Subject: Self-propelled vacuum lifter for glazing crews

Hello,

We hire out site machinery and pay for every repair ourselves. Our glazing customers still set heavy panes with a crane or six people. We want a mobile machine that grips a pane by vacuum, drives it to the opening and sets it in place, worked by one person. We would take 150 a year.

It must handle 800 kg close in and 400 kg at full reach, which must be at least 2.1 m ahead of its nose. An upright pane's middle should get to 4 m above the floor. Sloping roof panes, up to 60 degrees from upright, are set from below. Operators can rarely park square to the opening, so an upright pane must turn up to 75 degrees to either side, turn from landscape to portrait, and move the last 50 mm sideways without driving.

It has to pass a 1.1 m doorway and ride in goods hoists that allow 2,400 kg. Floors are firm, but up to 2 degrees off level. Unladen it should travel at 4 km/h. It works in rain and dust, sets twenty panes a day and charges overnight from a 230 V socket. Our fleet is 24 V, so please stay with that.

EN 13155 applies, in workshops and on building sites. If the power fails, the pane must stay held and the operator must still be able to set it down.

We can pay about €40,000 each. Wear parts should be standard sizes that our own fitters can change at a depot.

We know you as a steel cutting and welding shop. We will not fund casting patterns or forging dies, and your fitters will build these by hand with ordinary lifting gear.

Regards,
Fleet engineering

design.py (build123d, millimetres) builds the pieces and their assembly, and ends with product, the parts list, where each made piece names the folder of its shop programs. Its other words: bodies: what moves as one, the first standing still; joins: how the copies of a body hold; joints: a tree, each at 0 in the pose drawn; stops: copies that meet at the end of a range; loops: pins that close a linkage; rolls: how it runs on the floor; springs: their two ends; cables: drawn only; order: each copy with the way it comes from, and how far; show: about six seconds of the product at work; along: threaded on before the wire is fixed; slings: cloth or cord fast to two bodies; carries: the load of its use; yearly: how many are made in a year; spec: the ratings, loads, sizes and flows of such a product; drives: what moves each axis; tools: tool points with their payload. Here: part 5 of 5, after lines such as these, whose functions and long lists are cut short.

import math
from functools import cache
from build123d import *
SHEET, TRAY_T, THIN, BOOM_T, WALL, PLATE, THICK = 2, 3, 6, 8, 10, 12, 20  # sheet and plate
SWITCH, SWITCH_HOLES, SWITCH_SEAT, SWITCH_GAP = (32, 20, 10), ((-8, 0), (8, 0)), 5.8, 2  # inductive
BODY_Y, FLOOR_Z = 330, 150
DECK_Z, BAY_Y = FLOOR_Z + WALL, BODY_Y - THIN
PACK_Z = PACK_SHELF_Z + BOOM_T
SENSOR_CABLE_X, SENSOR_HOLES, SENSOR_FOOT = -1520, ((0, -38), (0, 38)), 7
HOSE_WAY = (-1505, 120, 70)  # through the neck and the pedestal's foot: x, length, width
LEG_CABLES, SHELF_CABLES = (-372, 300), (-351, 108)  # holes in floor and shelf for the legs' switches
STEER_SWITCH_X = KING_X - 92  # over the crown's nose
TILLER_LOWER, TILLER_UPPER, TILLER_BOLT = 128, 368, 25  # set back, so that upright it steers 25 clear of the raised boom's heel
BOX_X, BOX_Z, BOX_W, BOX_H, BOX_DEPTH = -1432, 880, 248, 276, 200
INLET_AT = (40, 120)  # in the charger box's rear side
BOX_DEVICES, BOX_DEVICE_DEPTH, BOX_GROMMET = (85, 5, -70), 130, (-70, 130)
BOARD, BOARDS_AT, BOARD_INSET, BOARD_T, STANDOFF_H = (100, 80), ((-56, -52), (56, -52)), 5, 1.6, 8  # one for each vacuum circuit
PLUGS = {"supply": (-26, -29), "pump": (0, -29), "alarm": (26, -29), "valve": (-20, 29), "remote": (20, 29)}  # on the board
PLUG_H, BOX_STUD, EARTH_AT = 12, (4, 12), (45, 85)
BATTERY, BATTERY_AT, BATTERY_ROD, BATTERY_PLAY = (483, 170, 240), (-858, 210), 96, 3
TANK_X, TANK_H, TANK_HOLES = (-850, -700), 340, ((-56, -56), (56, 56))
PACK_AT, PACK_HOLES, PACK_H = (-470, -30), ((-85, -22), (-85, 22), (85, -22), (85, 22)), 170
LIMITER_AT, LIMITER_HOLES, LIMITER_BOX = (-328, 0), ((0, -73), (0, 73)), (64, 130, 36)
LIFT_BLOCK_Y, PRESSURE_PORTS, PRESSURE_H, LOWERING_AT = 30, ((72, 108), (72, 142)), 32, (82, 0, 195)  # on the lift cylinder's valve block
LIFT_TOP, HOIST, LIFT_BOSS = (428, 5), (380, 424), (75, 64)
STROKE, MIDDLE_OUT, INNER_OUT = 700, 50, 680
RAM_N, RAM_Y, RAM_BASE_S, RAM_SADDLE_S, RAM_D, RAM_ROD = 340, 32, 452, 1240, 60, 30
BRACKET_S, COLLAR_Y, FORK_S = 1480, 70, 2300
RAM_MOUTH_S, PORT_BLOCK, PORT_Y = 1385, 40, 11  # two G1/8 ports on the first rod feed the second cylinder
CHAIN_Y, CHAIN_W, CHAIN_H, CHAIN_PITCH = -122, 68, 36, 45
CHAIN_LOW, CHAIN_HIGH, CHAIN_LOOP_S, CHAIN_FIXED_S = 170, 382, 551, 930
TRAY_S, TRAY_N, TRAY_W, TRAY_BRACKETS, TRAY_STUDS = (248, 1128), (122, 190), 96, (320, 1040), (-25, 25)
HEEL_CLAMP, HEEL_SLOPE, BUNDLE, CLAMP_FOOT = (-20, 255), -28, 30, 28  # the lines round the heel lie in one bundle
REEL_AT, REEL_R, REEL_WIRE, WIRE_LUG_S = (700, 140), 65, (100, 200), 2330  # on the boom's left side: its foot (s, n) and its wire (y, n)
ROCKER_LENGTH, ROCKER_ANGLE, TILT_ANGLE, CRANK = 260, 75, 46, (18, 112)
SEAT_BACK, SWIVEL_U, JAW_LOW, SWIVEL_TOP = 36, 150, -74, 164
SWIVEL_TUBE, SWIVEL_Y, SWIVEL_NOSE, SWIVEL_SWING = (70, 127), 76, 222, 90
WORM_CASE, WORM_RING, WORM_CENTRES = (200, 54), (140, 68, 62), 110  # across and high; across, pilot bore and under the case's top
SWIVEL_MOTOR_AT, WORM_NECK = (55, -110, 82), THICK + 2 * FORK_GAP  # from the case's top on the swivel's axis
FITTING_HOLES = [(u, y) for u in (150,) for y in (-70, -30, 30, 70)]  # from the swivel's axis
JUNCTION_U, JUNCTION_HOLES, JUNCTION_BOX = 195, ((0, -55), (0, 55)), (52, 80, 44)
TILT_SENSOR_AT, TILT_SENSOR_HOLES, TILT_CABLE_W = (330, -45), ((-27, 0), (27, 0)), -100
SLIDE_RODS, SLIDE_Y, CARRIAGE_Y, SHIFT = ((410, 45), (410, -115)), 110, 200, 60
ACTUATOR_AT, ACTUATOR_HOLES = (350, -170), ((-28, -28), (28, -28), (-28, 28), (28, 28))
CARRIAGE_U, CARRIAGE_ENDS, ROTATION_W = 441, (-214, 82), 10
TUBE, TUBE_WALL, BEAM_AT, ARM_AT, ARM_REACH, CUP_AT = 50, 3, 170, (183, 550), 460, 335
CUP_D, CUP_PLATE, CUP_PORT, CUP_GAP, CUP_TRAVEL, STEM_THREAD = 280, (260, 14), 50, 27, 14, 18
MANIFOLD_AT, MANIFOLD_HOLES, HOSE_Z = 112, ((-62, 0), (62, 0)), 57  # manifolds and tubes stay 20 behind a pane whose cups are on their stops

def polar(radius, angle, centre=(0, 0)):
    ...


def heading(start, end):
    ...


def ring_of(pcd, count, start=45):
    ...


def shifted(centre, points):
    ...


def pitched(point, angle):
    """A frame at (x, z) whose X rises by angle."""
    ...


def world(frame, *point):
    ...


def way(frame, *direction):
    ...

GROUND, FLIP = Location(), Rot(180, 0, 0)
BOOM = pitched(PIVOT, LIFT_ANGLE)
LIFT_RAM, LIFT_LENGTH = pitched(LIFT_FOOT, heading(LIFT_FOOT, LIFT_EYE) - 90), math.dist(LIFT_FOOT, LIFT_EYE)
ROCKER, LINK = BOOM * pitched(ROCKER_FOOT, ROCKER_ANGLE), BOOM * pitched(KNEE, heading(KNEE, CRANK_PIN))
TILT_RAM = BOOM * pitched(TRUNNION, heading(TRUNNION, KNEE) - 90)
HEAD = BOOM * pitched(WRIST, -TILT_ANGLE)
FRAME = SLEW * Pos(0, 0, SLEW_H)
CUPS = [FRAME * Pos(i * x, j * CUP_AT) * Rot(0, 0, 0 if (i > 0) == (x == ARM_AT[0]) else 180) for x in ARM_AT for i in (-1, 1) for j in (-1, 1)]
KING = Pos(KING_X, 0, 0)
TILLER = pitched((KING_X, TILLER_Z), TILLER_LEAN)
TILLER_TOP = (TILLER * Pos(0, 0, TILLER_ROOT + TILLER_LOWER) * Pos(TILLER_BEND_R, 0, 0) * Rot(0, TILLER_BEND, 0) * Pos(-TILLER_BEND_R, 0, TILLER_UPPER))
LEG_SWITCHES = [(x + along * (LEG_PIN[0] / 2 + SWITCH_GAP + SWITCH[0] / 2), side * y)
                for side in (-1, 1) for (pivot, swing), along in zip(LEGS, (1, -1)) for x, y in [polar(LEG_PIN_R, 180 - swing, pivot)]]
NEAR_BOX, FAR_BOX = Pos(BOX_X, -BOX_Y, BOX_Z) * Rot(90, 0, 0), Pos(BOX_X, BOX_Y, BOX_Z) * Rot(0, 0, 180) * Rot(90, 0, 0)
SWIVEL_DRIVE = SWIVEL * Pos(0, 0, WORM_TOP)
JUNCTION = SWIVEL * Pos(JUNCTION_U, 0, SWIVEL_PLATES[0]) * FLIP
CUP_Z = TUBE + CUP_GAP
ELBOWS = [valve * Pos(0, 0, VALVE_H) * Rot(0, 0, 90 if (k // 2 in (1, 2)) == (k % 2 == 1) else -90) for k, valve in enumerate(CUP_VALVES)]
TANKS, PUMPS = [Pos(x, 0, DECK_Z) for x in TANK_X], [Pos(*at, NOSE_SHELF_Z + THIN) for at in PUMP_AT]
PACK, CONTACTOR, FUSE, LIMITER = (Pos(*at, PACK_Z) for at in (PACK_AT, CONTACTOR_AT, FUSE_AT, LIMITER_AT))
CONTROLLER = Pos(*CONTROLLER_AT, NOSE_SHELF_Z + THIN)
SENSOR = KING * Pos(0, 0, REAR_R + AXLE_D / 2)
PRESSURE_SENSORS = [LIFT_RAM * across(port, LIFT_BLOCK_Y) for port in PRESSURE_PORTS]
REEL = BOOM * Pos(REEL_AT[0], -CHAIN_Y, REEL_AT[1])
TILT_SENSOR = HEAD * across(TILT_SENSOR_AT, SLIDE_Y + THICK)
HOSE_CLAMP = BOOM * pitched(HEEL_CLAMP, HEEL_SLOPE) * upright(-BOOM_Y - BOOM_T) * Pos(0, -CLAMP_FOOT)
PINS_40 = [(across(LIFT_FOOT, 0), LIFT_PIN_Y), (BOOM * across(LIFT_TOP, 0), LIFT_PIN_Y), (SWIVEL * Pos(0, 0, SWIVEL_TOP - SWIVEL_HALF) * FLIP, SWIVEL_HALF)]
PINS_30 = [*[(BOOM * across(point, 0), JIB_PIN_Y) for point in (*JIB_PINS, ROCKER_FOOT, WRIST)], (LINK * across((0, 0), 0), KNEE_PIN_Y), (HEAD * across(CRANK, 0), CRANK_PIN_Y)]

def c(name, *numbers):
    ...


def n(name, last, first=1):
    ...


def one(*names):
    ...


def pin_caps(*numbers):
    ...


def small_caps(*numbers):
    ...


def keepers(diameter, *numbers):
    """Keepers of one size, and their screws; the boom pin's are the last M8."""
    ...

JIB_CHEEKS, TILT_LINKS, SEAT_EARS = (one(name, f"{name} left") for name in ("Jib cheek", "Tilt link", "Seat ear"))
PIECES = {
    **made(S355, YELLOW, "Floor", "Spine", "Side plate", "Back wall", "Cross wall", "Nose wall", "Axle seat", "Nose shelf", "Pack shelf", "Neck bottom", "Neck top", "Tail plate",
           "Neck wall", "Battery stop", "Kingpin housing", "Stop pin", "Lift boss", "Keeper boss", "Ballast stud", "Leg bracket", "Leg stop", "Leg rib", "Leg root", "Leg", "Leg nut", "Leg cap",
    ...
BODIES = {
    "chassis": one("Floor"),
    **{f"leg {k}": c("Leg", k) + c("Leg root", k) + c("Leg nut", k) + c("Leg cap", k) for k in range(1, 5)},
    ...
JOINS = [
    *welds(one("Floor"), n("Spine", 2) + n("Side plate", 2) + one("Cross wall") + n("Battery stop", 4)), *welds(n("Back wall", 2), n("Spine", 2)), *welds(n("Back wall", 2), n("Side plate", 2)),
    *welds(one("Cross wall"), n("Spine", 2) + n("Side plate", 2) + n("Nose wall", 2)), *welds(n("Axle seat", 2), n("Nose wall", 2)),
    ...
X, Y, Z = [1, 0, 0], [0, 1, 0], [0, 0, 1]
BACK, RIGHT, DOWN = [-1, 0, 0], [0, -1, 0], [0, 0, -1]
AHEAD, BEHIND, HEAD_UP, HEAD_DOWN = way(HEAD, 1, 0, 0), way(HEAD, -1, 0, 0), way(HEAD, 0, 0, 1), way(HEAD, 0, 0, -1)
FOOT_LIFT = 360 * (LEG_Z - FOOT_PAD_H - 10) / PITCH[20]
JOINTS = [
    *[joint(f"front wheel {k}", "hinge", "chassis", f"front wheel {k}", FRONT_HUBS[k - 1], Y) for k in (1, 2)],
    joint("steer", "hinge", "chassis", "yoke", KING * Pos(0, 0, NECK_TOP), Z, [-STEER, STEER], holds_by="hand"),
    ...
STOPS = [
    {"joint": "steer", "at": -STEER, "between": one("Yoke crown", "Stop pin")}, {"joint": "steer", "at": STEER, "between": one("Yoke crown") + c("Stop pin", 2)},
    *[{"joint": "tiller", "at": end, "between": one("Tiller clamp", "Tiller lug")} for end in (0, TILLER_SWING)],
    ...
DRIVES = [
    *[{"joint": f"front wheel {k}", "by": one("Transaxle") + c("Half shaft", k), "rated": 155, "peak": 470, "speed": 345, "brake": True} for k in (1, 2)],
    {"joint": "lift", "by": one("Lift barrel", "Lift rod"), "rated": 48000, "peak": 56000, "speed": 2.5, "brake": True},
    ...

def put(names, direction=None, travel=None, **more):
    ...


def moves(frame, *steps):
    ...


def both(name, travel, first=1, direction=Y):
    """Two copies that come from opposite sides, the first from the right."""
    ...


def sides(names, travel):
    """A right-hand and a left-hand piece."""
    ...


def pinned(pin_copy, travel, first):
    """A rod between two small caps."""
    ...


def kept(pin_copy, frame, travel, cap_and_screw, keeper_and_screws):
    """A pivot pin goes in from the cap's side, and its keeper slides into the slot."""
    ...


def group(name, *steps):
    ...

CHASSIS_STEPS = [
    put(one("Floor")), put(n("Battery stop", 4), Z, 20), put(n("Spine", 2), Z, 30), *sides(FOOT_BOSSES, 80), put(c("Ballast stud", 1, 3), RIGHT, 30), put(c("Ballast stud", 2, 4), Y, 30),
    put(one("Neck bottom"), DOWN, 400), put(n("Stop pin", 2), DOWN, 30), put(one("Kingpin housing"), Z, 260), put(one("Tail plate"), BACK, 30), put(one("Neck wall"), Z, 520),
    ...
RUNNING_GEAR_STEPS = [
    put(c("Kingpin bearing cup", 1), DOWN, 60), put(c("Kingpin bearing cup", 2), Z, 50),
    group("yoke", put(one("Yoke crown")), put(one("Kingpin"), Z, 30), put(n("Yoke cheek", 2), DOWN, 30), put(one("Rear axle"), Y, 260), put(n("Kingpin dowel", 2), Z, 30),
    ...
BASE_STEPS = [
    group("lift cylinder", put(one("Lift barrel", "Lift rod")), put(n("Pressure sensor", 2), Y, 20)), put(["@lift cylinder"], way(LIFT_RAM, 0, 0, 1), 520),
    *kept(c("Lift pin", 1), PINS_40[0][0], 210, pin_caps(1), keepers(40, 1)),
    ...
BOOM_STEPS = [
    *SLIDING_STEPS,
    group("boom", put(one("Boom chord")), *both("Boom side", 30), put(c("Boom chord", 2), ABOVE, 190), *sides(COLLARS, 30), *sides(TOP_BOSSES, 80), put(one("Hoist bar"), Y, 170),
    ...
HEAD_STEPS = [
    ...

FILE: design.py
    group("link", put(one("Link tie")), *sides(TILT_LINKS, 30), *both("Link bush", 30)), put(["@link"], way(LINK, 0, 0, 1), 100),
    *kept(one("Knee pin"), PINS_30[4][0], 135, small_caps(5), keepers(30, 5)), *kept(one("Crank pin"), PINS_30[5][0], 155, small_caps(6), keepers(30, 6)),
    group("swivel", put(one("Swivel tube")), put(one("Swivel plate"), HEAD_DOWN, 30), put(one("Drive plate"), HEAD_UP, 80), put(one("Slide cheek"), RIGHT, 30), put(one("Anchor cheek"), Y, 30),
          *both("Bush 40", 40, 1, HEAD_UP), put(c("Bush 30", 7, 9), RIGHT, 30), put(c("Bush 30", 8, 10), Y, 30),
          put(one("Swivel housing", "Swivel ring", "Swivel gearbox", "Swivel motor"), HEAD_UP, 100), put(n("Swivel screw", 8), HEAD_DOWN, 110),
          put(one("Junction box") + n("Vacuum filter", 2), HEAD_DOWN, 140), put(n("Foot screw M5", 14, 9), HEAD_DOWN, 160), put(one("Tilt sensor"), Y, 20), put(c("Foot screw M5", 21, 22), Y, 30)),
    put(["@swivel"], AHEAD, 240), put(n("Shim ring 40", 2), Y, 140), *kept(one("Swivel pin"), PINS_40[2][0], 330, pin_caps(3), keepers(40, 3)), put(n("Torque screw", 6), HEAD_UP, 230),
    group("carriage", put(one("Carriage plate")), put(one("Actuator end"), RIGHT, 30), put(one("Carriage end"), Y, 30), put(one("Slew housing", "Slew ring"), AHEAD, 40), put(n("Slew bolt", 6), BEHIND, 160),
          put(one("Shift actuator", "Shift motor", "Shift rod"), RIGHT, 380), put(n("Actuator screw", 4), path=moves(HEAD, (0, 330, 0), (-80, 0, 0)))),
    put(["@carriage"], path=moves(HEAD, (0, -45, 0), (160, 0, -160))), put(c("Lock nut M12", 2), Y, 30),
    *pinned(c("Slide rod", 1), 440, 7), *pinned(c("Slide rod", 2), 440, 9),
    *[group(f"cup {k}", put(c("Cup plate", k)), put(c("Cup seal", k), AHEAD, 30), put(c("Cup valve", k) + c("Valve sleeve", k), BEHIND, 20), put(c("Cup elbow", k), BEHIND, 20)) for k in range(1, 9)],
    group("frame", put(one("Frame hub")), *both("Frame beam", 30, 1, HEAD_UP), put(n("Frame post", 4), AHEAD, 70), put(n("Frame arm", 8), AHEAD, 70), put(n("Beam end", 2), RIGHT, 30), put(c("Beam end", 3, 4), Y, 30),
          put(n("Stem guide", 8), BEHIND, 80), put(c("Stem bush", *range(1, 17, 2)), BEHIND, 30), put(c("Stem bush", *range(2, 17, 2)), AHEAD, 30), put(n("Cup spring", 8), AHEAD, 30), put(n("Manifold", 2), AHEAD, 60), put(n("Foot screw M5", 18, 15), AHEAD, 90),
          *[put([f"@cup {k}"], AHEAD, 80) for k in range(1, 9)], put(n("Cup stem", 8), BEHIND, 110)),
    put(["@frame"], AHEAD, 60), put(n("Slew bolt", 12, 7), AHEAD, 110),
]

LAST_STEPS = [
    group("tiller", put(one("Tiller root")), put(one("Tiller tube"), way(TILLER, 0, 0, 1), 30), put(one("Tiller head", "Belly button"), way(TILLER_TOP, 0, 0, 1), 70),
          put(one("Tiller head bolt"), RIGHT, 70), put(c("Lock nut M8", 5), Y, 20)),
    put(["@tiller"], BACK, 140), put(one("Tiller pivot", "Tiller clamp"), RIGHT, 90), put(one("Lock nut M12"), Y, 30),
    group("hood", put(one("Hood top")), put(one("Hood side"), Y, 30), put(one("Hood side right"), RIGHT, 30)),
    put(["@hood"], path=[[0, 0, 420], [500, 0, 0]]), put(c("Hood screw", 1, 3, 5, 7), RIGHT, 20), put(c("Hood screw", 2, 4, 6, 8), Y, 20), put(c("Hood screw", 9, 10), X, 20),
]


# ---------------------------------------------------------------- cables and hoses
def via(body, frame, *points, radius=0):
    """Corners of a cable's way on one body; without a radius they are rounded to a little over three diameters."""
    return [(body, Vector(world(frame, *point)), radius) for point in points]


def fixed(*points, radius=0):
    return via("chassis", GROUND, *points, radius=radius)


def station(body, point, direction):
    return [body, [round(v, 1) for v in point], [round(v, 3) for v in direction.normalized()]]


def rounded_way(d, corners):
    (first, start, _), (last, end, _) = corners[0], corners[-1]
    through = [station(first, start, corners[1][1] - start)]
    for (_, before, _), (body, here, radius), (_, after, _) in zip(corners, corners[1:], corners[2:]):
        back, ahead = here - before, after - here
        room = min(back.length * (0.95 if before is start else 0.5), ahead.length * (0.95 if after is end else 0.5))
        reach = min((radius or 3.4 * d) * math.tan(math.radians(back.get_angle(ahead)) / 2), room)
        through += [station(body, here - back.normalized() * reach, back), station(body, here + ahead.normalized() * reach, ahead)]
    through.append(station(last, end, end - corners[-2][1]))
    return [s for s, following in zip(through, through[1:] + [None]) if following is None or math.dist(s[1], following[1]) > 1]


def cable(d, finish, *legs):
    return {"d": d, "finish": finish, "through": rounded_way(d, [corner for leg in legs for corner in leg])}


def coil(start, end, turns):
    """A coiled tube beside the jib, from (s, n) to (s, n); its last turns go with the wrist."""
    axis, pitch = BOOM * Pos(0, COIL_Y, 0) * pitched(start, heading(start, end)), math.dist(start, end) / turns
    spots = [axis * Pos(pitch * k / 4, 0, 0) * Rot(90 * k, 0, 0) * Pos(0, 0, COIL_R) for k in range(4 * turns + 1)]
    return [station("inner boom" if k < 3 * turns else "seat", spot.position, Vector(way(spot, pitch / math.tau, -COIL_R, 0))) for k, spot in enumerate(spots)]


RED, DARK, GREY, WHITE = "#b3261e plastic", "black rubber", "#55575c plastic", "white plastic"
HEAVY, HOSE, LOOM, VACUUM, LEAD, WIRE = 14, 10, 8, 8, 6, 4  # diameters: 50 mm2, DN5 hose, multicore, vacuum tube, 1.5 mm2 cores, signal
COIL_Y, COIL_R = -130, 26
POST_Z, LOOM_Z = DECK_Z + BATTERY[2] + 16, 681
BANK_X, BANK_Y, BANK_Z = PACK_AT[0] - 38, PACK_AT[1], PACK_Z + PACK_H
LANES = [CHAIN_Y + 11 * k for k in (-2, -1, 0, 1, 2)]  # in the energy chain: multicore, two vacuum tubes, two tilt hoses
BUNDLED = [polar(10, angle) for angle in (198, 126, 270, 54, 342)]  # the same lines in the bundle: toward the boom, and out from its pivot
GROMMET_SLOTS = ring_of(38, 10, 0)


def boxed(box, hand, slot, *inside):
    """From a device in a control box down through its grommet, and forward under the hood."""
    u, depth = BOX_GROMMET[0] + slot[0], BOX_GROMMET[1] + slot[1]
    x, y, _ = world(box, hand * u, 0, depth)
    z = LOOM_Z + slot[0]
    return via("chassis", box, *[(hand * a, b, d) for a, b, d in (*inside, (u, inside[-1][1] if inside[-1][1] < 0 else -20, depth))]) + fixed((x, y, z), (-1000, y, z))


def on_plug(circuit, name, *depths):
    """Straight out from a plug on the board of circuit 0 or 1."""
    u, v = shifted(BOARDS_AT[circuit], [PLUGS[name]])[0]
    return [(u, v, depth) for depth in (STANDOFF_H + BOARD_T + PLUG_H, *depths)]


def from_plug(circuit, name, slot):
    return boxed(NEAR_BOX, 1, GROMMET_SLOTS[slot], *on_plug(circuit, name, 45))


def from_receiver(u, v, slot):
    return boxed(NEAR_BOX, 1, slot, (u, v, SHEET + 50), (u, v, BOX_GROMMET[1] + slot[1]))


def through_pedestal(side, z, y):
    """Past the lift cylinder, up through the neck and the pedestal, and out at its back."""
    return fixed((-960, side * 69, z), (-1200, side * 69, z), (-1380, y, 590), (HOSE_WAY[0], y, 590), (HOSE_WAY[0], y, 1048), (-1625, y, 1048), radius=60)


def through_chain(lane):
    """Round the boom's heel in one bundle, below the loop of the retracted chain, along the tray, and through the chain."""
    y, low, loop = LANES[lane], TRAY_N[0] + 11, (CHAIN_HIGH - CHAIN_LOW) / 2
    inward, out = BUNDLED[lane]
    return (fixed((-1785 - out, -88 + inward, 1065 - 2 * out), radius=80 + out)
            + via("boom", HOSE_CLAMP, *[(along, CLAMP_FOOT + out, BUNDLE / 2 + 2 - inward) for along in (-85 - out, 50)], radius=70 + out) + via("boom", BOOM, (110, y, 160), (195, y, low), radius=150)
            + via("boom", BOOM, (TRAY_S[1] - 12, y, low), (TRAY_S[1] - 12, y, low + 68), (1040, y, low + 68), (CHAIN_FIXED_S + 40, y, CHAIN_LOW))
            + via("boom", BOOM, (CHAIN_LOOP_S - loop, y, CHAIN_LOW), (CHAIN_LOOP_S - loop, y, CHAIN_HIGH), radius=loop))


def vacuum_line(k):
    """From a tank's valve to its filter; the length beside the jib is coiled."""
    (start, end, turns), x, y = (((2610, 255), (2945, 10), 13), ((2590, 180), (2850, -15), 10))[k], TANK_X[k], LANES[1 + k]
    turns_of_coil = coil(start, end, turns)
    (_, first, first_way), (_, last, last_way) = turns_of_coil[0], turns_of_coil[-1]
    feed = cable(VACUUM, DARK, fixed((x, -22, 520), (x, -69, 520 + 22 * k), (x - 60, -69, 570 + 14 * k)), through_pedestal(-1, 570 + 14 * k, -28 + 11 * k), through_chain(1 + k),
                 via("inner boom", BOOM, (FORK_S + 110, y, CHAIN_HIGH), (FORK_S + 190, y, 350 - 50 * k)), [("inner boom", Vector(first) - Vector(first_way) * 32, 0), ("inner boom", Vector(first), 0)])
    u, side = SWIVEL_U + FITTING_HOLES[0][0], (-50, 50)[k]
    tail = rounded_way(VACUUM, [("seat", Vector(last), 0), ("seat", Vector(last) + Vector(last_way) * 40, 0)]
                       + via("seat", HEAD, *(((190, -125, -110),), ((140, -110, -195), (215, 45, -190)))[k]) + via("swivel", HEAD, (u - 55, side, -83), (u - 14, side, -83)))
    return [feed, {"d": VACUUM, "finish": WHITE, "through": turns_of_coil + tail[1:]}]


def cup_tube(k):
    """From its circuit's manifold to a cup. Each circuit has one cup on each of the four pairs of arms, crosswise, so that either alone holds a pane in balance."""
    x, y, z = (FRAME.inverse() * ELBOWS[k] * Pos(20, 0, 10)).position
    i, j = math.copysign(1, x), math.copysign(1, y)
    side, lane = (i * j, j * 121) if k < 4 else (-i * j, j * 85)
    level, turn = (HOSE_Z, 80) if side == j else (36 + 6 * side, 88 + 6 * side)
    start = [(i * 50, side * MANIFOLD_AT, level), (i * turn, side * MANIFOLD_AT, level), *[(i * turn, lane, level)] * (side != j)]
    return cable(VACUUM, WHITE, via("frame", FRAME, *start, (i * 150, lane, HOSE_Z), (x, lane, HOSE_Z), (x, j * 205, HOSE_Z)), via(f"cup {k + 1}", FRAME, (x, j * 280, z), (x, y, z)))


def to_limiter(k):
    """Forward between tanks and battery, and down onto the limiter; five lanes in two rows."""
    y, z, x = 72 + 6 * (k // 2), 528 + 8 * (k % 2), -9 + 8 * (k % 2)
    return fixed((-880, y, z), (-430, y, z)) + via("chassis", LIMITER, (x, y - 45 + 4 * (k // 2), z - PACK_Z), (x, y - 45 + 4 * (k // 2), LIMITER_BOX[2]))


def leg_switch_cable(k):
    """Under the ear, up through the floor, round the rib, and through the shelf to the limiter's end."""
    (x, y), front = LEG_SWITCHES[k], k % 2
    side, lane, (hole_x, hole_y), (shelf_x, shelf_y) = math.copysign(1, y), 5 * front - 2.5, LEG_CABLES, SHELF_CABLES
    z = FLOOR_Z - SWITCH[2] / 2
    start = [(x - SWITCH[0] / 2, y, z), (-362, y, z), (-352, side * 435, z), (-352, side * 385, z)] if front else [(x + SWITCH[0] / 2, y, z), (hole_x + lane, y, z)]
    return cable(WIRE, DARK, fixed(*start, *[(a + lane, side * b, c) for a, b, c in (
        (hole_x, hole_y + 45, z), (hole_x, hole_y, z), (hole_x, hole_y, 195 + lane))], *[(a, side * (b + lane), c) for a, b, c in (
        (-495, hole_y - 20 - 3 * lane, 195 + lane), (-495, hole_y - 20 - 3 * lane, 265 + lane))], *[(shelf_x + lane, side * b, c) for b, c in ((shelf_y, 265 + lane), (shelf_y, 326), (LIMITER_BOX[1] / 2, 326))]))


def junction(end, y, reach):
    """Straight out of the junction box's front (end 1) or back (-1)."""
    return via("swivel", JUNCTION, *[(end * (JUNCTION_BOX[0] / 2 + out), -y, JUNCTION_BOX[2] / 2) for out in (0, reach)])


# Rails. Two 12 V 150 Ah batteries in series give 24 V at the fuse block; the charger feeds them 20 A through the 25 A fuse.
#   Power, 24 V, 400 A fuse, isolator and contactor, on 50 mm2: pump motor 2 kW (110 A) by its start relay; traction controller, which drives the axle's motor
#     (2.2 kW, 115 A, 350 A peak) and its brake, reads its speed sensor, and takes throttle, horn and belly button by the tiller cable. It creeps, at 1 km/h and 200 A,
#     unless the receiver frees full speed along the contactor's cable.
#   Control, 24 V 5 A: key switch (off, shop, site) and stop button in series carry the receiver's logic (0.3 A), the limiter with its sensors (0.4 A), the boards' key line and,
#     through the stop relay, the contactor's coil (0.6 A); a stop, on the machine or on the transmitter, or a lost radio link drops the contactor, which cuts every drive and lets the brakes in.
#   Switched, 24 V 35 A, behind the contactor, on 6 mm2: the receiver's outputs to the six valve solenoids (1.3 A each), the flow valve (1.2 A) and the start
#     relay; and by the multicore (2 x 6 mm2 and CAN) the driver in the junction box, which ramps one motor at a time and limits its current: swivel (11 A,
#     32 A for 2 s), side shift (6 A, 7 A peak), rotation (11 A, 21 A peak). Their limit switches and the swivel's encoder are in their leads.
#   Limiter, 24 V and CAN on one cable from the receiver, which moves nothing without it. A cable each brings it the lift cylinder's two pressure sensors, which weigh the pane; the reel's
#     boom length and angle; the rear axle's load (25 microstrain to the kN); the four switches that see a leg's pin in its outer hole; and the switch that sees the steering within
#     10 degrees of straight. The head's pitch and sideways lean (tilt sensor, which swivels with it) and swivel angle come by the junction box, and it reads the chassis' slope itself.
#     A dead sensor counts as the worst case.
#     It stops each move that would pass one of these limits, and frees the way back:
#       Load: 800 kg retracted, falling evenly to 400 kg extended, at every boom angle; with the key at "site", 400 kg everywhere; and 170 kg left on the rear wheels.
#       Side: a pane goes above 30 degrees of boom, or swivels more than 10 degrees above 5 degrees of boom, only with all four legs pinned out. Inside these limits the machine tips at
#         6 degrees of side slope or more on its wheels, at any steering angle, and at 17 on its feet. From 3 degrees of slope the boom only lowers and draws in.
#       Swivel: 1100 Nm about its axis, from weight, pitch and sideways lean; the rated pane swings fully within 15 degrees of upright, and 8 degrees each way when it lies flat.
#       Travel: full speed only with the boom retracted and under 10 degrees, swivel and steering within 10 degrees of straight, no leg pinned out, and the pump still.
#     With the power off, the red knob on the charger's box pulls the lift cylinder's lowering valve, and sets a pane down at 20 mm/s for as long as it is held.
#   Vacuum, twice 24 V 7.5 A, ahead of main fuse and isolator: each circuit has its own fuse, cable and board (5 V on board), which drives its pump (2.5 A) and the
#     two coils of its valve (0.35 A), and reads a sensor on the tank and one on the cups. The pump starts at -78 kPa and stops at -82. After a grip command a board frees lifting, by a
#     5 mA signal to the receiver, only while its cups read -75 kPa or more; after a release, only once they are vented. The release coils are fed only through the two release relays in
#     series, one for each key, and the valve keeps its state without power. The key line wakes the boards. With the key off, a board that holds a pane keeps working; once its cups
#     are vented it switches pump, sensors and the alarm's supply off, and sleeps on 0.1 mA. The alarm has its own cell, and sounds unless both boards, awake or
#     asleep, hold it off: on low vacuum, cups that didn't grip, a weak battery or a dead board.
#   Mains, 230 V 2.5 A: inlet, charger with its own fuse, and an earth lead to a bare stud in the charger's box.
CABLES = [
    # power
    cable(HEAVY, RED, fixed((-658, -210, POST_Z), (-658, -210, 480), (-610, -110, 480), (-610, 110, 480), (-658, 210, 480), (-658, 210, POST_Z))),
    cable(HEAVY, RED, fixed((-1058, 210, POST_Z), (-1058, 210, 560)), via("chassis", FUSE, (0, 30, 254), (0, 30, 54))),
    cable(HEAVY, RED, boxed(FAR_BOX, -1, (8, -8), (BOX_DEVICES[0], 78, 116), (BOX_DEVICES[0], -20, 116)), via("chassis", FUSE, (0, -30, 383), (0, -30, 54))),
    cable(HEAVY, RED, boxed(FAR_BOX, -1, (8, 8), (BOX_DEVICES[0], 78, 144), (BOX_DEVICES[0], -20, 144)), fixed((-640, 195, 712), (-560, -240, 712)), via("chassis", CONTACTOR, (0, -20, 400), (0, -20, 112))),
    cable(HEAVY, RED, via("chassis", CONTACTOR, (0, 20, 112), (0, 20, 269)), via("chassis", PACK, (0, -170, 269), (0, -170, 215))),
    cable(HEAVY, RED, via("chassis", PACK, (0, -130, 215), (0, -130, 290)), fixed((-340, -125, 596), (-160, -125, 596)), via("chassis", CONTROLLER, (-45, -50, 130), (-45, -50, 70))),
    cable(HEAVY, DARK, fixed((-1058, -210, POST_Z), (-1058, -210, 545)), via("chassis", PACK, (0, -235, 239), (0, -235, 169))),
    cable(HEAVY, DARK, via("chassis", PACK, (0, -210, 169), (0, -210, 314)), fixed((-340, -108, 620), (-160, -108, 620)), via("chassis", CONTROLLER, (-45, -25, 150), (-45, -25, 70))),
    cable(LEAD, DARK, via("chassis", PACK, (64, -200, 105), (110, -200, 105)), via("chassis", FUSE, (-32, -300, 70), (-32, -70, 70), (0, -12, 70), (0, -12, 36))),
    cable(LEAD, RED, via("chassis", CONTACTOR, (12, 36, 60), (12, 300, 60)), via("chassis", FUSE, (12, -75, 20), (12, -40, 20))),  # switched rail

    *[cable(HOSE, "#d9622b plastic", via("chassis", CONTROLLER, (-45, 50 - 25 * k, 70), (-45, 50 - 25 * k, 110 + 13 * k), (-45, 113 + 13 * k, 110 + 13 * k)), fixed((-15, 113 + 13 * k, 360), (-72, 113 + 13 * k, 360))) for k in range(3)],
    cable(LEAD, GREY, via("chassis", CONTROLLER, (25, 20, 68), (25, 20, 100), (-10, 150, 100)), fixed((20, 150, 318), (-111, 150, 318))),  # brake and speed sensor
    cable(LEAD, DARK, via("tiller", TILLER_TOP, (25, 0, -35), (60, 0, -35), (60, 0, -95), (23, 0, -170), (23, 0, -TILLER_UPPER)), via("tiller", TILLER, (26, 0, 150), (70, -50, 75), radius=60),
          fixed((-1690, -135, 740), (-1560, -140, 662), radius=60), fixed((-680, -140, 655), (-330, -90, 660), (-200, -60, 670)), via("chassis", CONTROLLER, (25, -20, 145), (25, -20, 68))),
    # charger and antenna
    cable(WIRE, "#9ab52e plastic", via("chassis", FAR_BOX, (90, INLET_AT[0] + 10, INLET_AT[1]), (90, EARTH_AT[1], INLET_AT[1]), (*EARTH_AT, 60), (*EARTH_AT, 15))),
    cable(LOOM, GREY, via("chassis", FAR_BOX, (BOX_W / 2 - 45, *INLET_AT), (48, *INLET_AT), (48, INLET_AT[0], SHEET + 66))),
    cable(LOOM, GREY, boxed(FAR_BOX, -1, (-11, -6), (-81, -30, SHEET + 66), (-81, -30, 124))[:2], via("chassis", FAR_BOX, (81, -BOX_H / 2 - 72, 124)), via("chassis", FUSE, (-10, -18, 364), (-10, -18, 36))),
    cable(WIRE, DARK, boxed(FAR_BOX, -1, (-10, 8), (BOX_DEVICES[1], 93, 130), (BOX_DEVICES[1], 40, 138))[:-1], fixed((-1235, 196, 671), (-1235, 120, 712), (-1235, -120, 712), (-1235, -183, 694)),
          from_receiver(-56, 22, GROMMET_SLOTS[0])[-2::-1]),
    # control
    cable(HOSE, GREY, from_receiver(-85, 46, GROMMET_SLOTS[4]), fixed((-600, -199, 640), (-560, 195, 640)), via("chassis", FUSE, (-8, 10, 334), (-8, 10, 36))),
    cable(WIRE, GREY, via("chassis", NEAR_BOX, (BOX_DEVICES[1], 93, 126), (BOX_DEVICES[1], 72, 126), (BOX_DEVICES[1], 72, SHEET + 50))),
    cable(WIRE, GREY, via("chassis", NEAR_BOX, (BOX_DEVICES[1], 93, 134), (BOX_DEVICES[1], 72, 134), (BOX_DEVICES[0], 72, 134), (BOX_DEVICES[0], 93, 134))),
    cable(WIRE, GREY, via("chassis", NEAR_BOX, (BOX_DEVICES[0], 93, 126), (BOX_DEVICES[0], 50, 126), (20, 50, 126), (20, 50, SHEET + 50))),
    cable(LEAD, GREY, from_receiver(-76, 60, GROMMET_SLOTS[3]), fixed((-370, -275, 674)), via("chassis", CONTACTOR, (-45, -80, 60), (0, -80, 60), (0, -36, 60))),
    cable(WIRE, GREY, via("chassis", CONTACTOR, (-26, 0, 70), (-50, 0, 70)), fixed((-375, -220, 636), (-340, -30, 660), (-200, -30, 660)), via("chassis", CONTROLLER, (25, 0, 120), (25, 0, 68))),  # creep
    cable(LOOM, GREY, from_receiver(-64, 60, GROMMET_SLOTS[2]), fixed((-560, -202, 684), (-470, -85, 684)), via("chassis", PACK, (0, -55, PACK_H + 150))),  # valve bank
    cable(WIRE, GREY, via("chassis", PACK, (0, -92, PACK_H + 52), (0, -105, PACK_H + 52), (-45, -120, PACK_H + 40), (-45, -150, 190), (-25, -150, 190))),  # start relay
    # limiter
    cable(WIRE, GREY, from_receiver(-80, 22, (8, -6)), fixed((-920, -182, 689), (-640, -120, 725), (-380, -20, 715), (-335, -20, 600)), via("chassis", LIMITER, (-7, -20, LIMITER_BOX[2]))),
    *[leg_switch_cable(k) for k in range(4)],
    *[cable(WIRE, DARK, via("lift barrel", sensor, (0, 0, PRESSURE_H), (0, 0, PRESSURE_H + 15), (30 - 30 * k, -90 + 20 * k, PRESSURE_H + 15)), to_limiter(4 - 2 * k)) for k, sensor in enumerate(PRESSURE_SENSORS)],
    cable(WIRE, DARK, via("boom", REEL, (-REEL_R, -22, REEL_R + 5), (-REEL_R - 60, -22, REEL_R + 5)), via("boom", BOOM, (480, 76, 200), (60, 76, 200), (-60, 80, 130), radius=100),
          fixed((-1665, 80, 1075), (-1610, 40, 1034), (-1521, 40, 1034), (-1521, 38, 720), (-1521, 30, 690), (-1521, 30, 572), (-1380, 30, 572), (-1200, 69, 572), (-1000, 69, 572)), to_limiter(1)),
    cable(1.5, "stainless steel", via("boom", BOOM, (REEL_AT[0] + REEL_R + 20, *REEL_WIRE)), via("inner boom", BOOM, (WIRE_LUG_S - 12, *REEL_WIRE))),  # the reel's wire
    cable(WIRE, DARK, fixed((STEER_SWITCH_X, SWITCH[1] / 2, 445), (STEER_SWITCH_X, 112, 445), (-1620, 112, 445), (SENSOR_CABLE_X - 5, 50, 440), (SENSOR_CABLE_X - 5, 0, 440), (SENSOR_CABLE_X - 5, 0, 562),
                            (-1380, 78, 562), (-1000, 78, 562)), to_limiter(3)),
    cable(WIRE, DARK, via("swivel", TILT_SENSOR, (0, 20, 9)), via("swivel", HEAD, *[(TILT_SENSOR_AT[0], y, TILT_CABLE_W) for y in (SLIDE_Y + THICK + 9, JUNCTION_BOX[1] / 2)])),
    cable(WIRE, GREY, to_limiter(0)[::-1], fixed((-1000, 72, 556), (-1380, 72, 556), (SENSOR_CABLE_X, 0, 556), (SENSOR_CABLE_X, 0, 428)),
          via("chassis", KING, (220, 0, 428), (220, 70, 428), (140, 70, 428), radius=28), via("yoke", KING, (115, 0, 408), (0, 0, 408), radius=28), via("yoke", SENSOR, (0, 0, 22))),  # load sensor, with slack to steer
    cable(HOSE, DARK, from_receiver(-70, 44, (0, 0))[:-1], fixed((-1590, -180, LOOM_Z), (-1590, -180, 1048), radius=90), through_chain(0),
          via("inner boom", BOOM, (FORK_S + 130, LANES[0], CHAIN_HIGH), (2640, -100, 350), (2870, -97, 240), radius=150),
          via("seat", HEAD, (42, -97, 15), (62, -80, -166)), via("swivel", HEAD, (SWIVEL_U, 8, -166), (225, 8, -166)), junction(-1, 8, 65)[::-1]),
    cable(LEAD, DARK, junction(-1, -12, 65), via("swivel", HEAD, (225, -12, -166), (SWIVEL_U, -12, -166)), via("seat", HEAD, (70, -90, -166), (54, -96, 40), (81, -73, 40))),
    cable(LEAD, DARK, via("seat", SWIVEL_DRIVE * Pos(*SWIVEL_MOTOR_AT), (33, 0, 7), (110, 0, 7)), via("seat", SWIVEL_DRIVE, (WORM_CENTRES + 55, SWIVEL_MOTOR_AT[1], 10), (WORM_CENTRES + 30, SWIVEL_MOTOR_AT[1], 10))),
    cable(LEAD, DARK, junction(1, -10, 20), via("swivel", HEAD, (391, -10, 113)), via("carriage", HEAD, (ACTUATOR_AT[0], -295, 113), (ACTUATOR_AT[0], -295, -58), radius=70)),
    cable(LEAD, DARK, junction(1, 10, 20), via("swivel", HEAD, (391, 10, 113)), via("carriage", HEAD, (357, 270, 113), (357, 270, -108), (453.5, 270, -108), radius=60)),
    # vacuum boards
    *[cable(LEAD, GREY, from_plug(k, "supply", 6 + 2 * k), fixed((-630 - 30 * k, -174, 666 + 21 * k), (-590 - 20 * k, 215, 655 + 17 * k)), via("chassis", FUSE, (10, 10 - 12 * k, 349 + 17 * k), (10, 10 - 12 * k, 36)))
      for k in range(2)],
    *[cable(LEAD, GREY, from_plug(k, "pump", 7 + 2 * k), fixed((-590, -170 - 7 * k, 676 + 20 * k), (-520, -150, 662 + 40 * k), (-330, -70 + 12 * k, 640), (-180, -70 + 12 * k, 640)), via("chassis", pump, (60, 0, 150), (60, 0, 86)))
      for k, pump in enumerate(PUMPS)],
    *[cable(LEAD, GREY, from_plug(k, "valve", (5, 1)[k]), fixed((-930, -190, (645, 715)[k])), via("chassis", tank, (-11, 0, TANK_H + (145, 215)[k]), (-11, 0, TANK_H + 78))) for k, tank in enumerate(TANKS)],
    *[cable(WIRE, GREY, via("chassis", NEAR_BOX, *on_plug(k, "alarm", 62), (-20 + 60 * k, 77, 62), (BOX_DEVICES[2] - 4 + 8 * k, 77, 126 + 8 * k), (BOX_DEVICES[2] - 4 + 8 * k, 93, 126 + 8 * k))) for k in range(2)],
    *[cable(LEAD, GREY, via("chassis", NEAR_BOX, *on_plug(k, "remote", 76), (-38 + 50 * k, 25, 76), (-38 + 50 * k, 25, SHEET + 50))) for k in range(2)],
    # oil
    cable(5, DARK, via("lift barrel", LIFT_RAM, LOWERING_AT), via("lift barrel", LIFT_RAM, (LOWERING_AT[0], 0, 395), radius=65), fixed((-1015, 160, 660), (-1180, 208, 668), radius=65),
          via("chassis", FAR_BOX, *[(-BOX_GROMMET[0], v, BOX_GROMMET[1] + 20) for v in (668 - BOX_Z, -40)], *[(-BOX_DEVICES[2], v, BOX_DEVICE_DEPTH) for v in (60, 93)], radius=65)),  # lowering cable
    *[cable(HOSE, DARK, fixed((BANK_X, BANK_Y + 18 * side, BANK_Z + 52), (-570, BANK_Y + 18 * side, BANK_Z + 52), (-640, 42 * side, 552), (-900, 42 * side, 552)),
            via("lift barrel", LIFT_RAM, (70, 20 * side, 280), (70, 20 * side, 160))) for side in (-1, 1)],
    *[cable(HOSE, DARK, fixed((BANK_X, BANK_Y + 18 - 36 * k, BANK_Z + 92), (-560 - 20 * k, BANK_Y + 18 - 36 * k, BANK_Z + 92), (-660, 69, 585 + 15 * k)), through_pedestal(1, 585 + 15 * k, 27 - 11 * k),
            fixed((-1825, 27 - 11 * k, 1060), radius=90), via("boom", BOOM, (-118, 27 - 11 * k, 310), radius=35),
            via("boom", BOOM, (310, 45 - 12 * k, 322), (560, -20 - 24 * k, 490), (680, -20 - 24 * k, 490), (680, -20 - 24 * k, RAM_N + 82), radius=90)) for k in range(2)],
    *[cable(LOOM, DARK, via("middle boom", BOOM, (BRACKET_S - PORT_BLOCK / 2, y, RAM_N + PORT_BLOCK / 2 + 5), (BRACKET_S - PORT_BLOCK / 2, y, RAM_N + 52), (s, y, RAM_N + 52), (s, RAM_Y - 20, RAM_N + 52)))
      for s, y in ((BRACKET_S - 78, PORT_Y - RAM_Y), (BRACKET_S - 102, -PORT_Y - RAM_Y))],
    *[cable(HOSE, DARK, fixed((BANK_X, BANK_Y - 18 + 36 * k, BANK_Z + 132), (-570, BANK_Y - 18 + 36 * k, BANK_Z + 132), (-660, -69, 600 + 15 * k)), through_pedestal(-1, 600 + 15 * k, 11 * k - 6), through_chain(3 + k),
            via("inner boom", BOOM, (FORK_S + 135 - 12 * k, LANES[3 + k], CHAIN_HIGH), (FORK_S + 150 - 12 * k, LANES[3 + k], 560), radius=50),
            via("tilt barrel", TILT_RAM, (-185 + 14 * k, -12, -118 - 32 * k), (-76, -12, -118 - 32 * k), radius=60)) for k in range(2)],
    # vacuum
    *[cable(VACUUM, WHITE, via("chassis", pump, (-60, 0, 118), (-60, 0, 150 + 12 * k)), fixed((-340, 100 + 12 * k, 576 + 12 * k), (x, 100 + 12 * k, 576 + 12 * k), (x, 100 + 12 * k, 515), (x, 22, 515)))
      for k, (pump, x) in enumerate(zip(PUMPS, TANK_X))],
    *[line for k in range(2) for line in vacuum_line(k)],
    *[cable(VACUUM, WHITE, via("swivel", HEAD, (SWIVEL_U + FITTING_HOLES[0][0] + 14, 50 * side, -83), (345, 50 * side, -83), (396, 92 * side, -78), (400, 84 * side, 0)), via("carriage", HEAD, (400, 12 * side, ROTATION_W)),
            via("frame", FRAME, (12 * side, 0, 45), (0, -side * (MANIFOLD_AT - 18), 45))) for side in (-1, 1)],
    *[cup_tube(k) for k in range(8)],
]


def feet(turn):
    return {f"foot {k}": turn for k in range(1, 5)}


product = {
    "name": "Mobile vacuum glazing robot, 800 kg",
    "yearly": 150,
    "pieces": PIECES,
    "bodies": BODIES,
    "joins": JOINS,
    "joints": JOINTS,
    "stops": STOPS,
    "loops": [{"between": ["lift rod", "boom"], "at": world(BOOM, LIFT_TOP[0], 0, LIFT_TOP[1]), "axis": Y},
              {"between": ["link", "seat"], "at": world(HEAD, CRANK[0], 0, CRANK[1]), "axis": Y},
              {"between": ["tilt rod", "link"], "at": world(LINK, 0, 0, 0), "axis": Y}],
    "springs": [{"copy": f"Cup spring-{k}", "from": ["frame", world(cup, 0, 0, TUBE)], "to": [f"cup {k}", world(cup, 0, 0, CUP_Z)]} for k, cup in enumerate(CUPS, 1)],
    "slings": [["Energy chain-1", "boom", "inner boom"]],  # hinged links, whose loop rolls along the shelf
    "rolls": {"along": X, "wheels": [[f"{end.lower()} wheel {k}", f"{end} tyre-{k}"] for end in ("Front", "Rear") for k in (1, 2)]},
    "drives": DRIVES,
    # The limiter allows 800 kg retracted and 400 kg extended
    # At -75 kPa, the least at which lifting is freed, a cup pulls 4.0 kN and grips an upright pane with 2.0 kN: both circuits hold the 800 kg twice over, and either alone still holds it.
    # With the key at "site" the limiter allows 400 kg, which each circuit holds twice over, as EN 13155 asks there.
    "tools": [{"on": "Frame hub-1", "at": world(FRAME, 0, 0, CUP_Z + CUP_PLATE[1] + 14), "payload_kg": 800}],
    "carries": [{"on": n("Cup plate", 8), "newtons": 7850}],
    "cables": CABLES,
    "order": CHASSIS_STEPS + RUNNING_GEAR_STEPS + BASE_STEPS + BOOM_STEPS + HEAD_STEPS + LAST_STEPS,
    "show": [{"move": {"lift": -42, "tilt": 46, "second stage": -INNER_OUT, "first stage": -MIDDLE_OUT, **feet(FOOT_LIFT / 2)}, "seconds": 1.2},
             {"move": {"roll": 500, "tiller": 30}, "seconds": 1},
             {"move": {"rotation": 90, "swivel": 45, "steer": 35, "tiller": 0, **feet(0)}, "seconds": 0.9},
             {"move": {"swivel": 0, "steer": 0}, "seconds": 0.5},
             {"move": {"lift": 12, "tilt": -8, "second stage": 0, "first stage": 600}, "seconds": 1.4},
             {"move": {"side shift": SHIFT, "rotation": 0}, "seconds": 0.8},
             {"move": {"lift": 0, "tilt": 0, "first stage": 0, "side shift": 0}, "seconds": 0.8}],
    "spec": {"grams": 1850000, "volts": 24, "watts": 4400,
             "work": [{"drive": stage, "by": "fluid", "out": stage, "travel": STROKE, "newtons": 7850, "rated": 35000} for stage in ("first stage", "second stage")]
             + [{"drive": "swivel", "by": "motor", "out": "swivel", "travel": 2 * SWIVEL_SWING, "newtons": 1100000, "rated": 1500000}],  # what the limiter allows
             "flows": [{"of": "air", "bar": 0.82, "in": world(CUPS[0], CUP_PORT, 0, CUP_Z + CUP_PLATE[1] - 2), "out": world(ELBOWS[0], 17, 0, 10), "bore": 4}]},
}
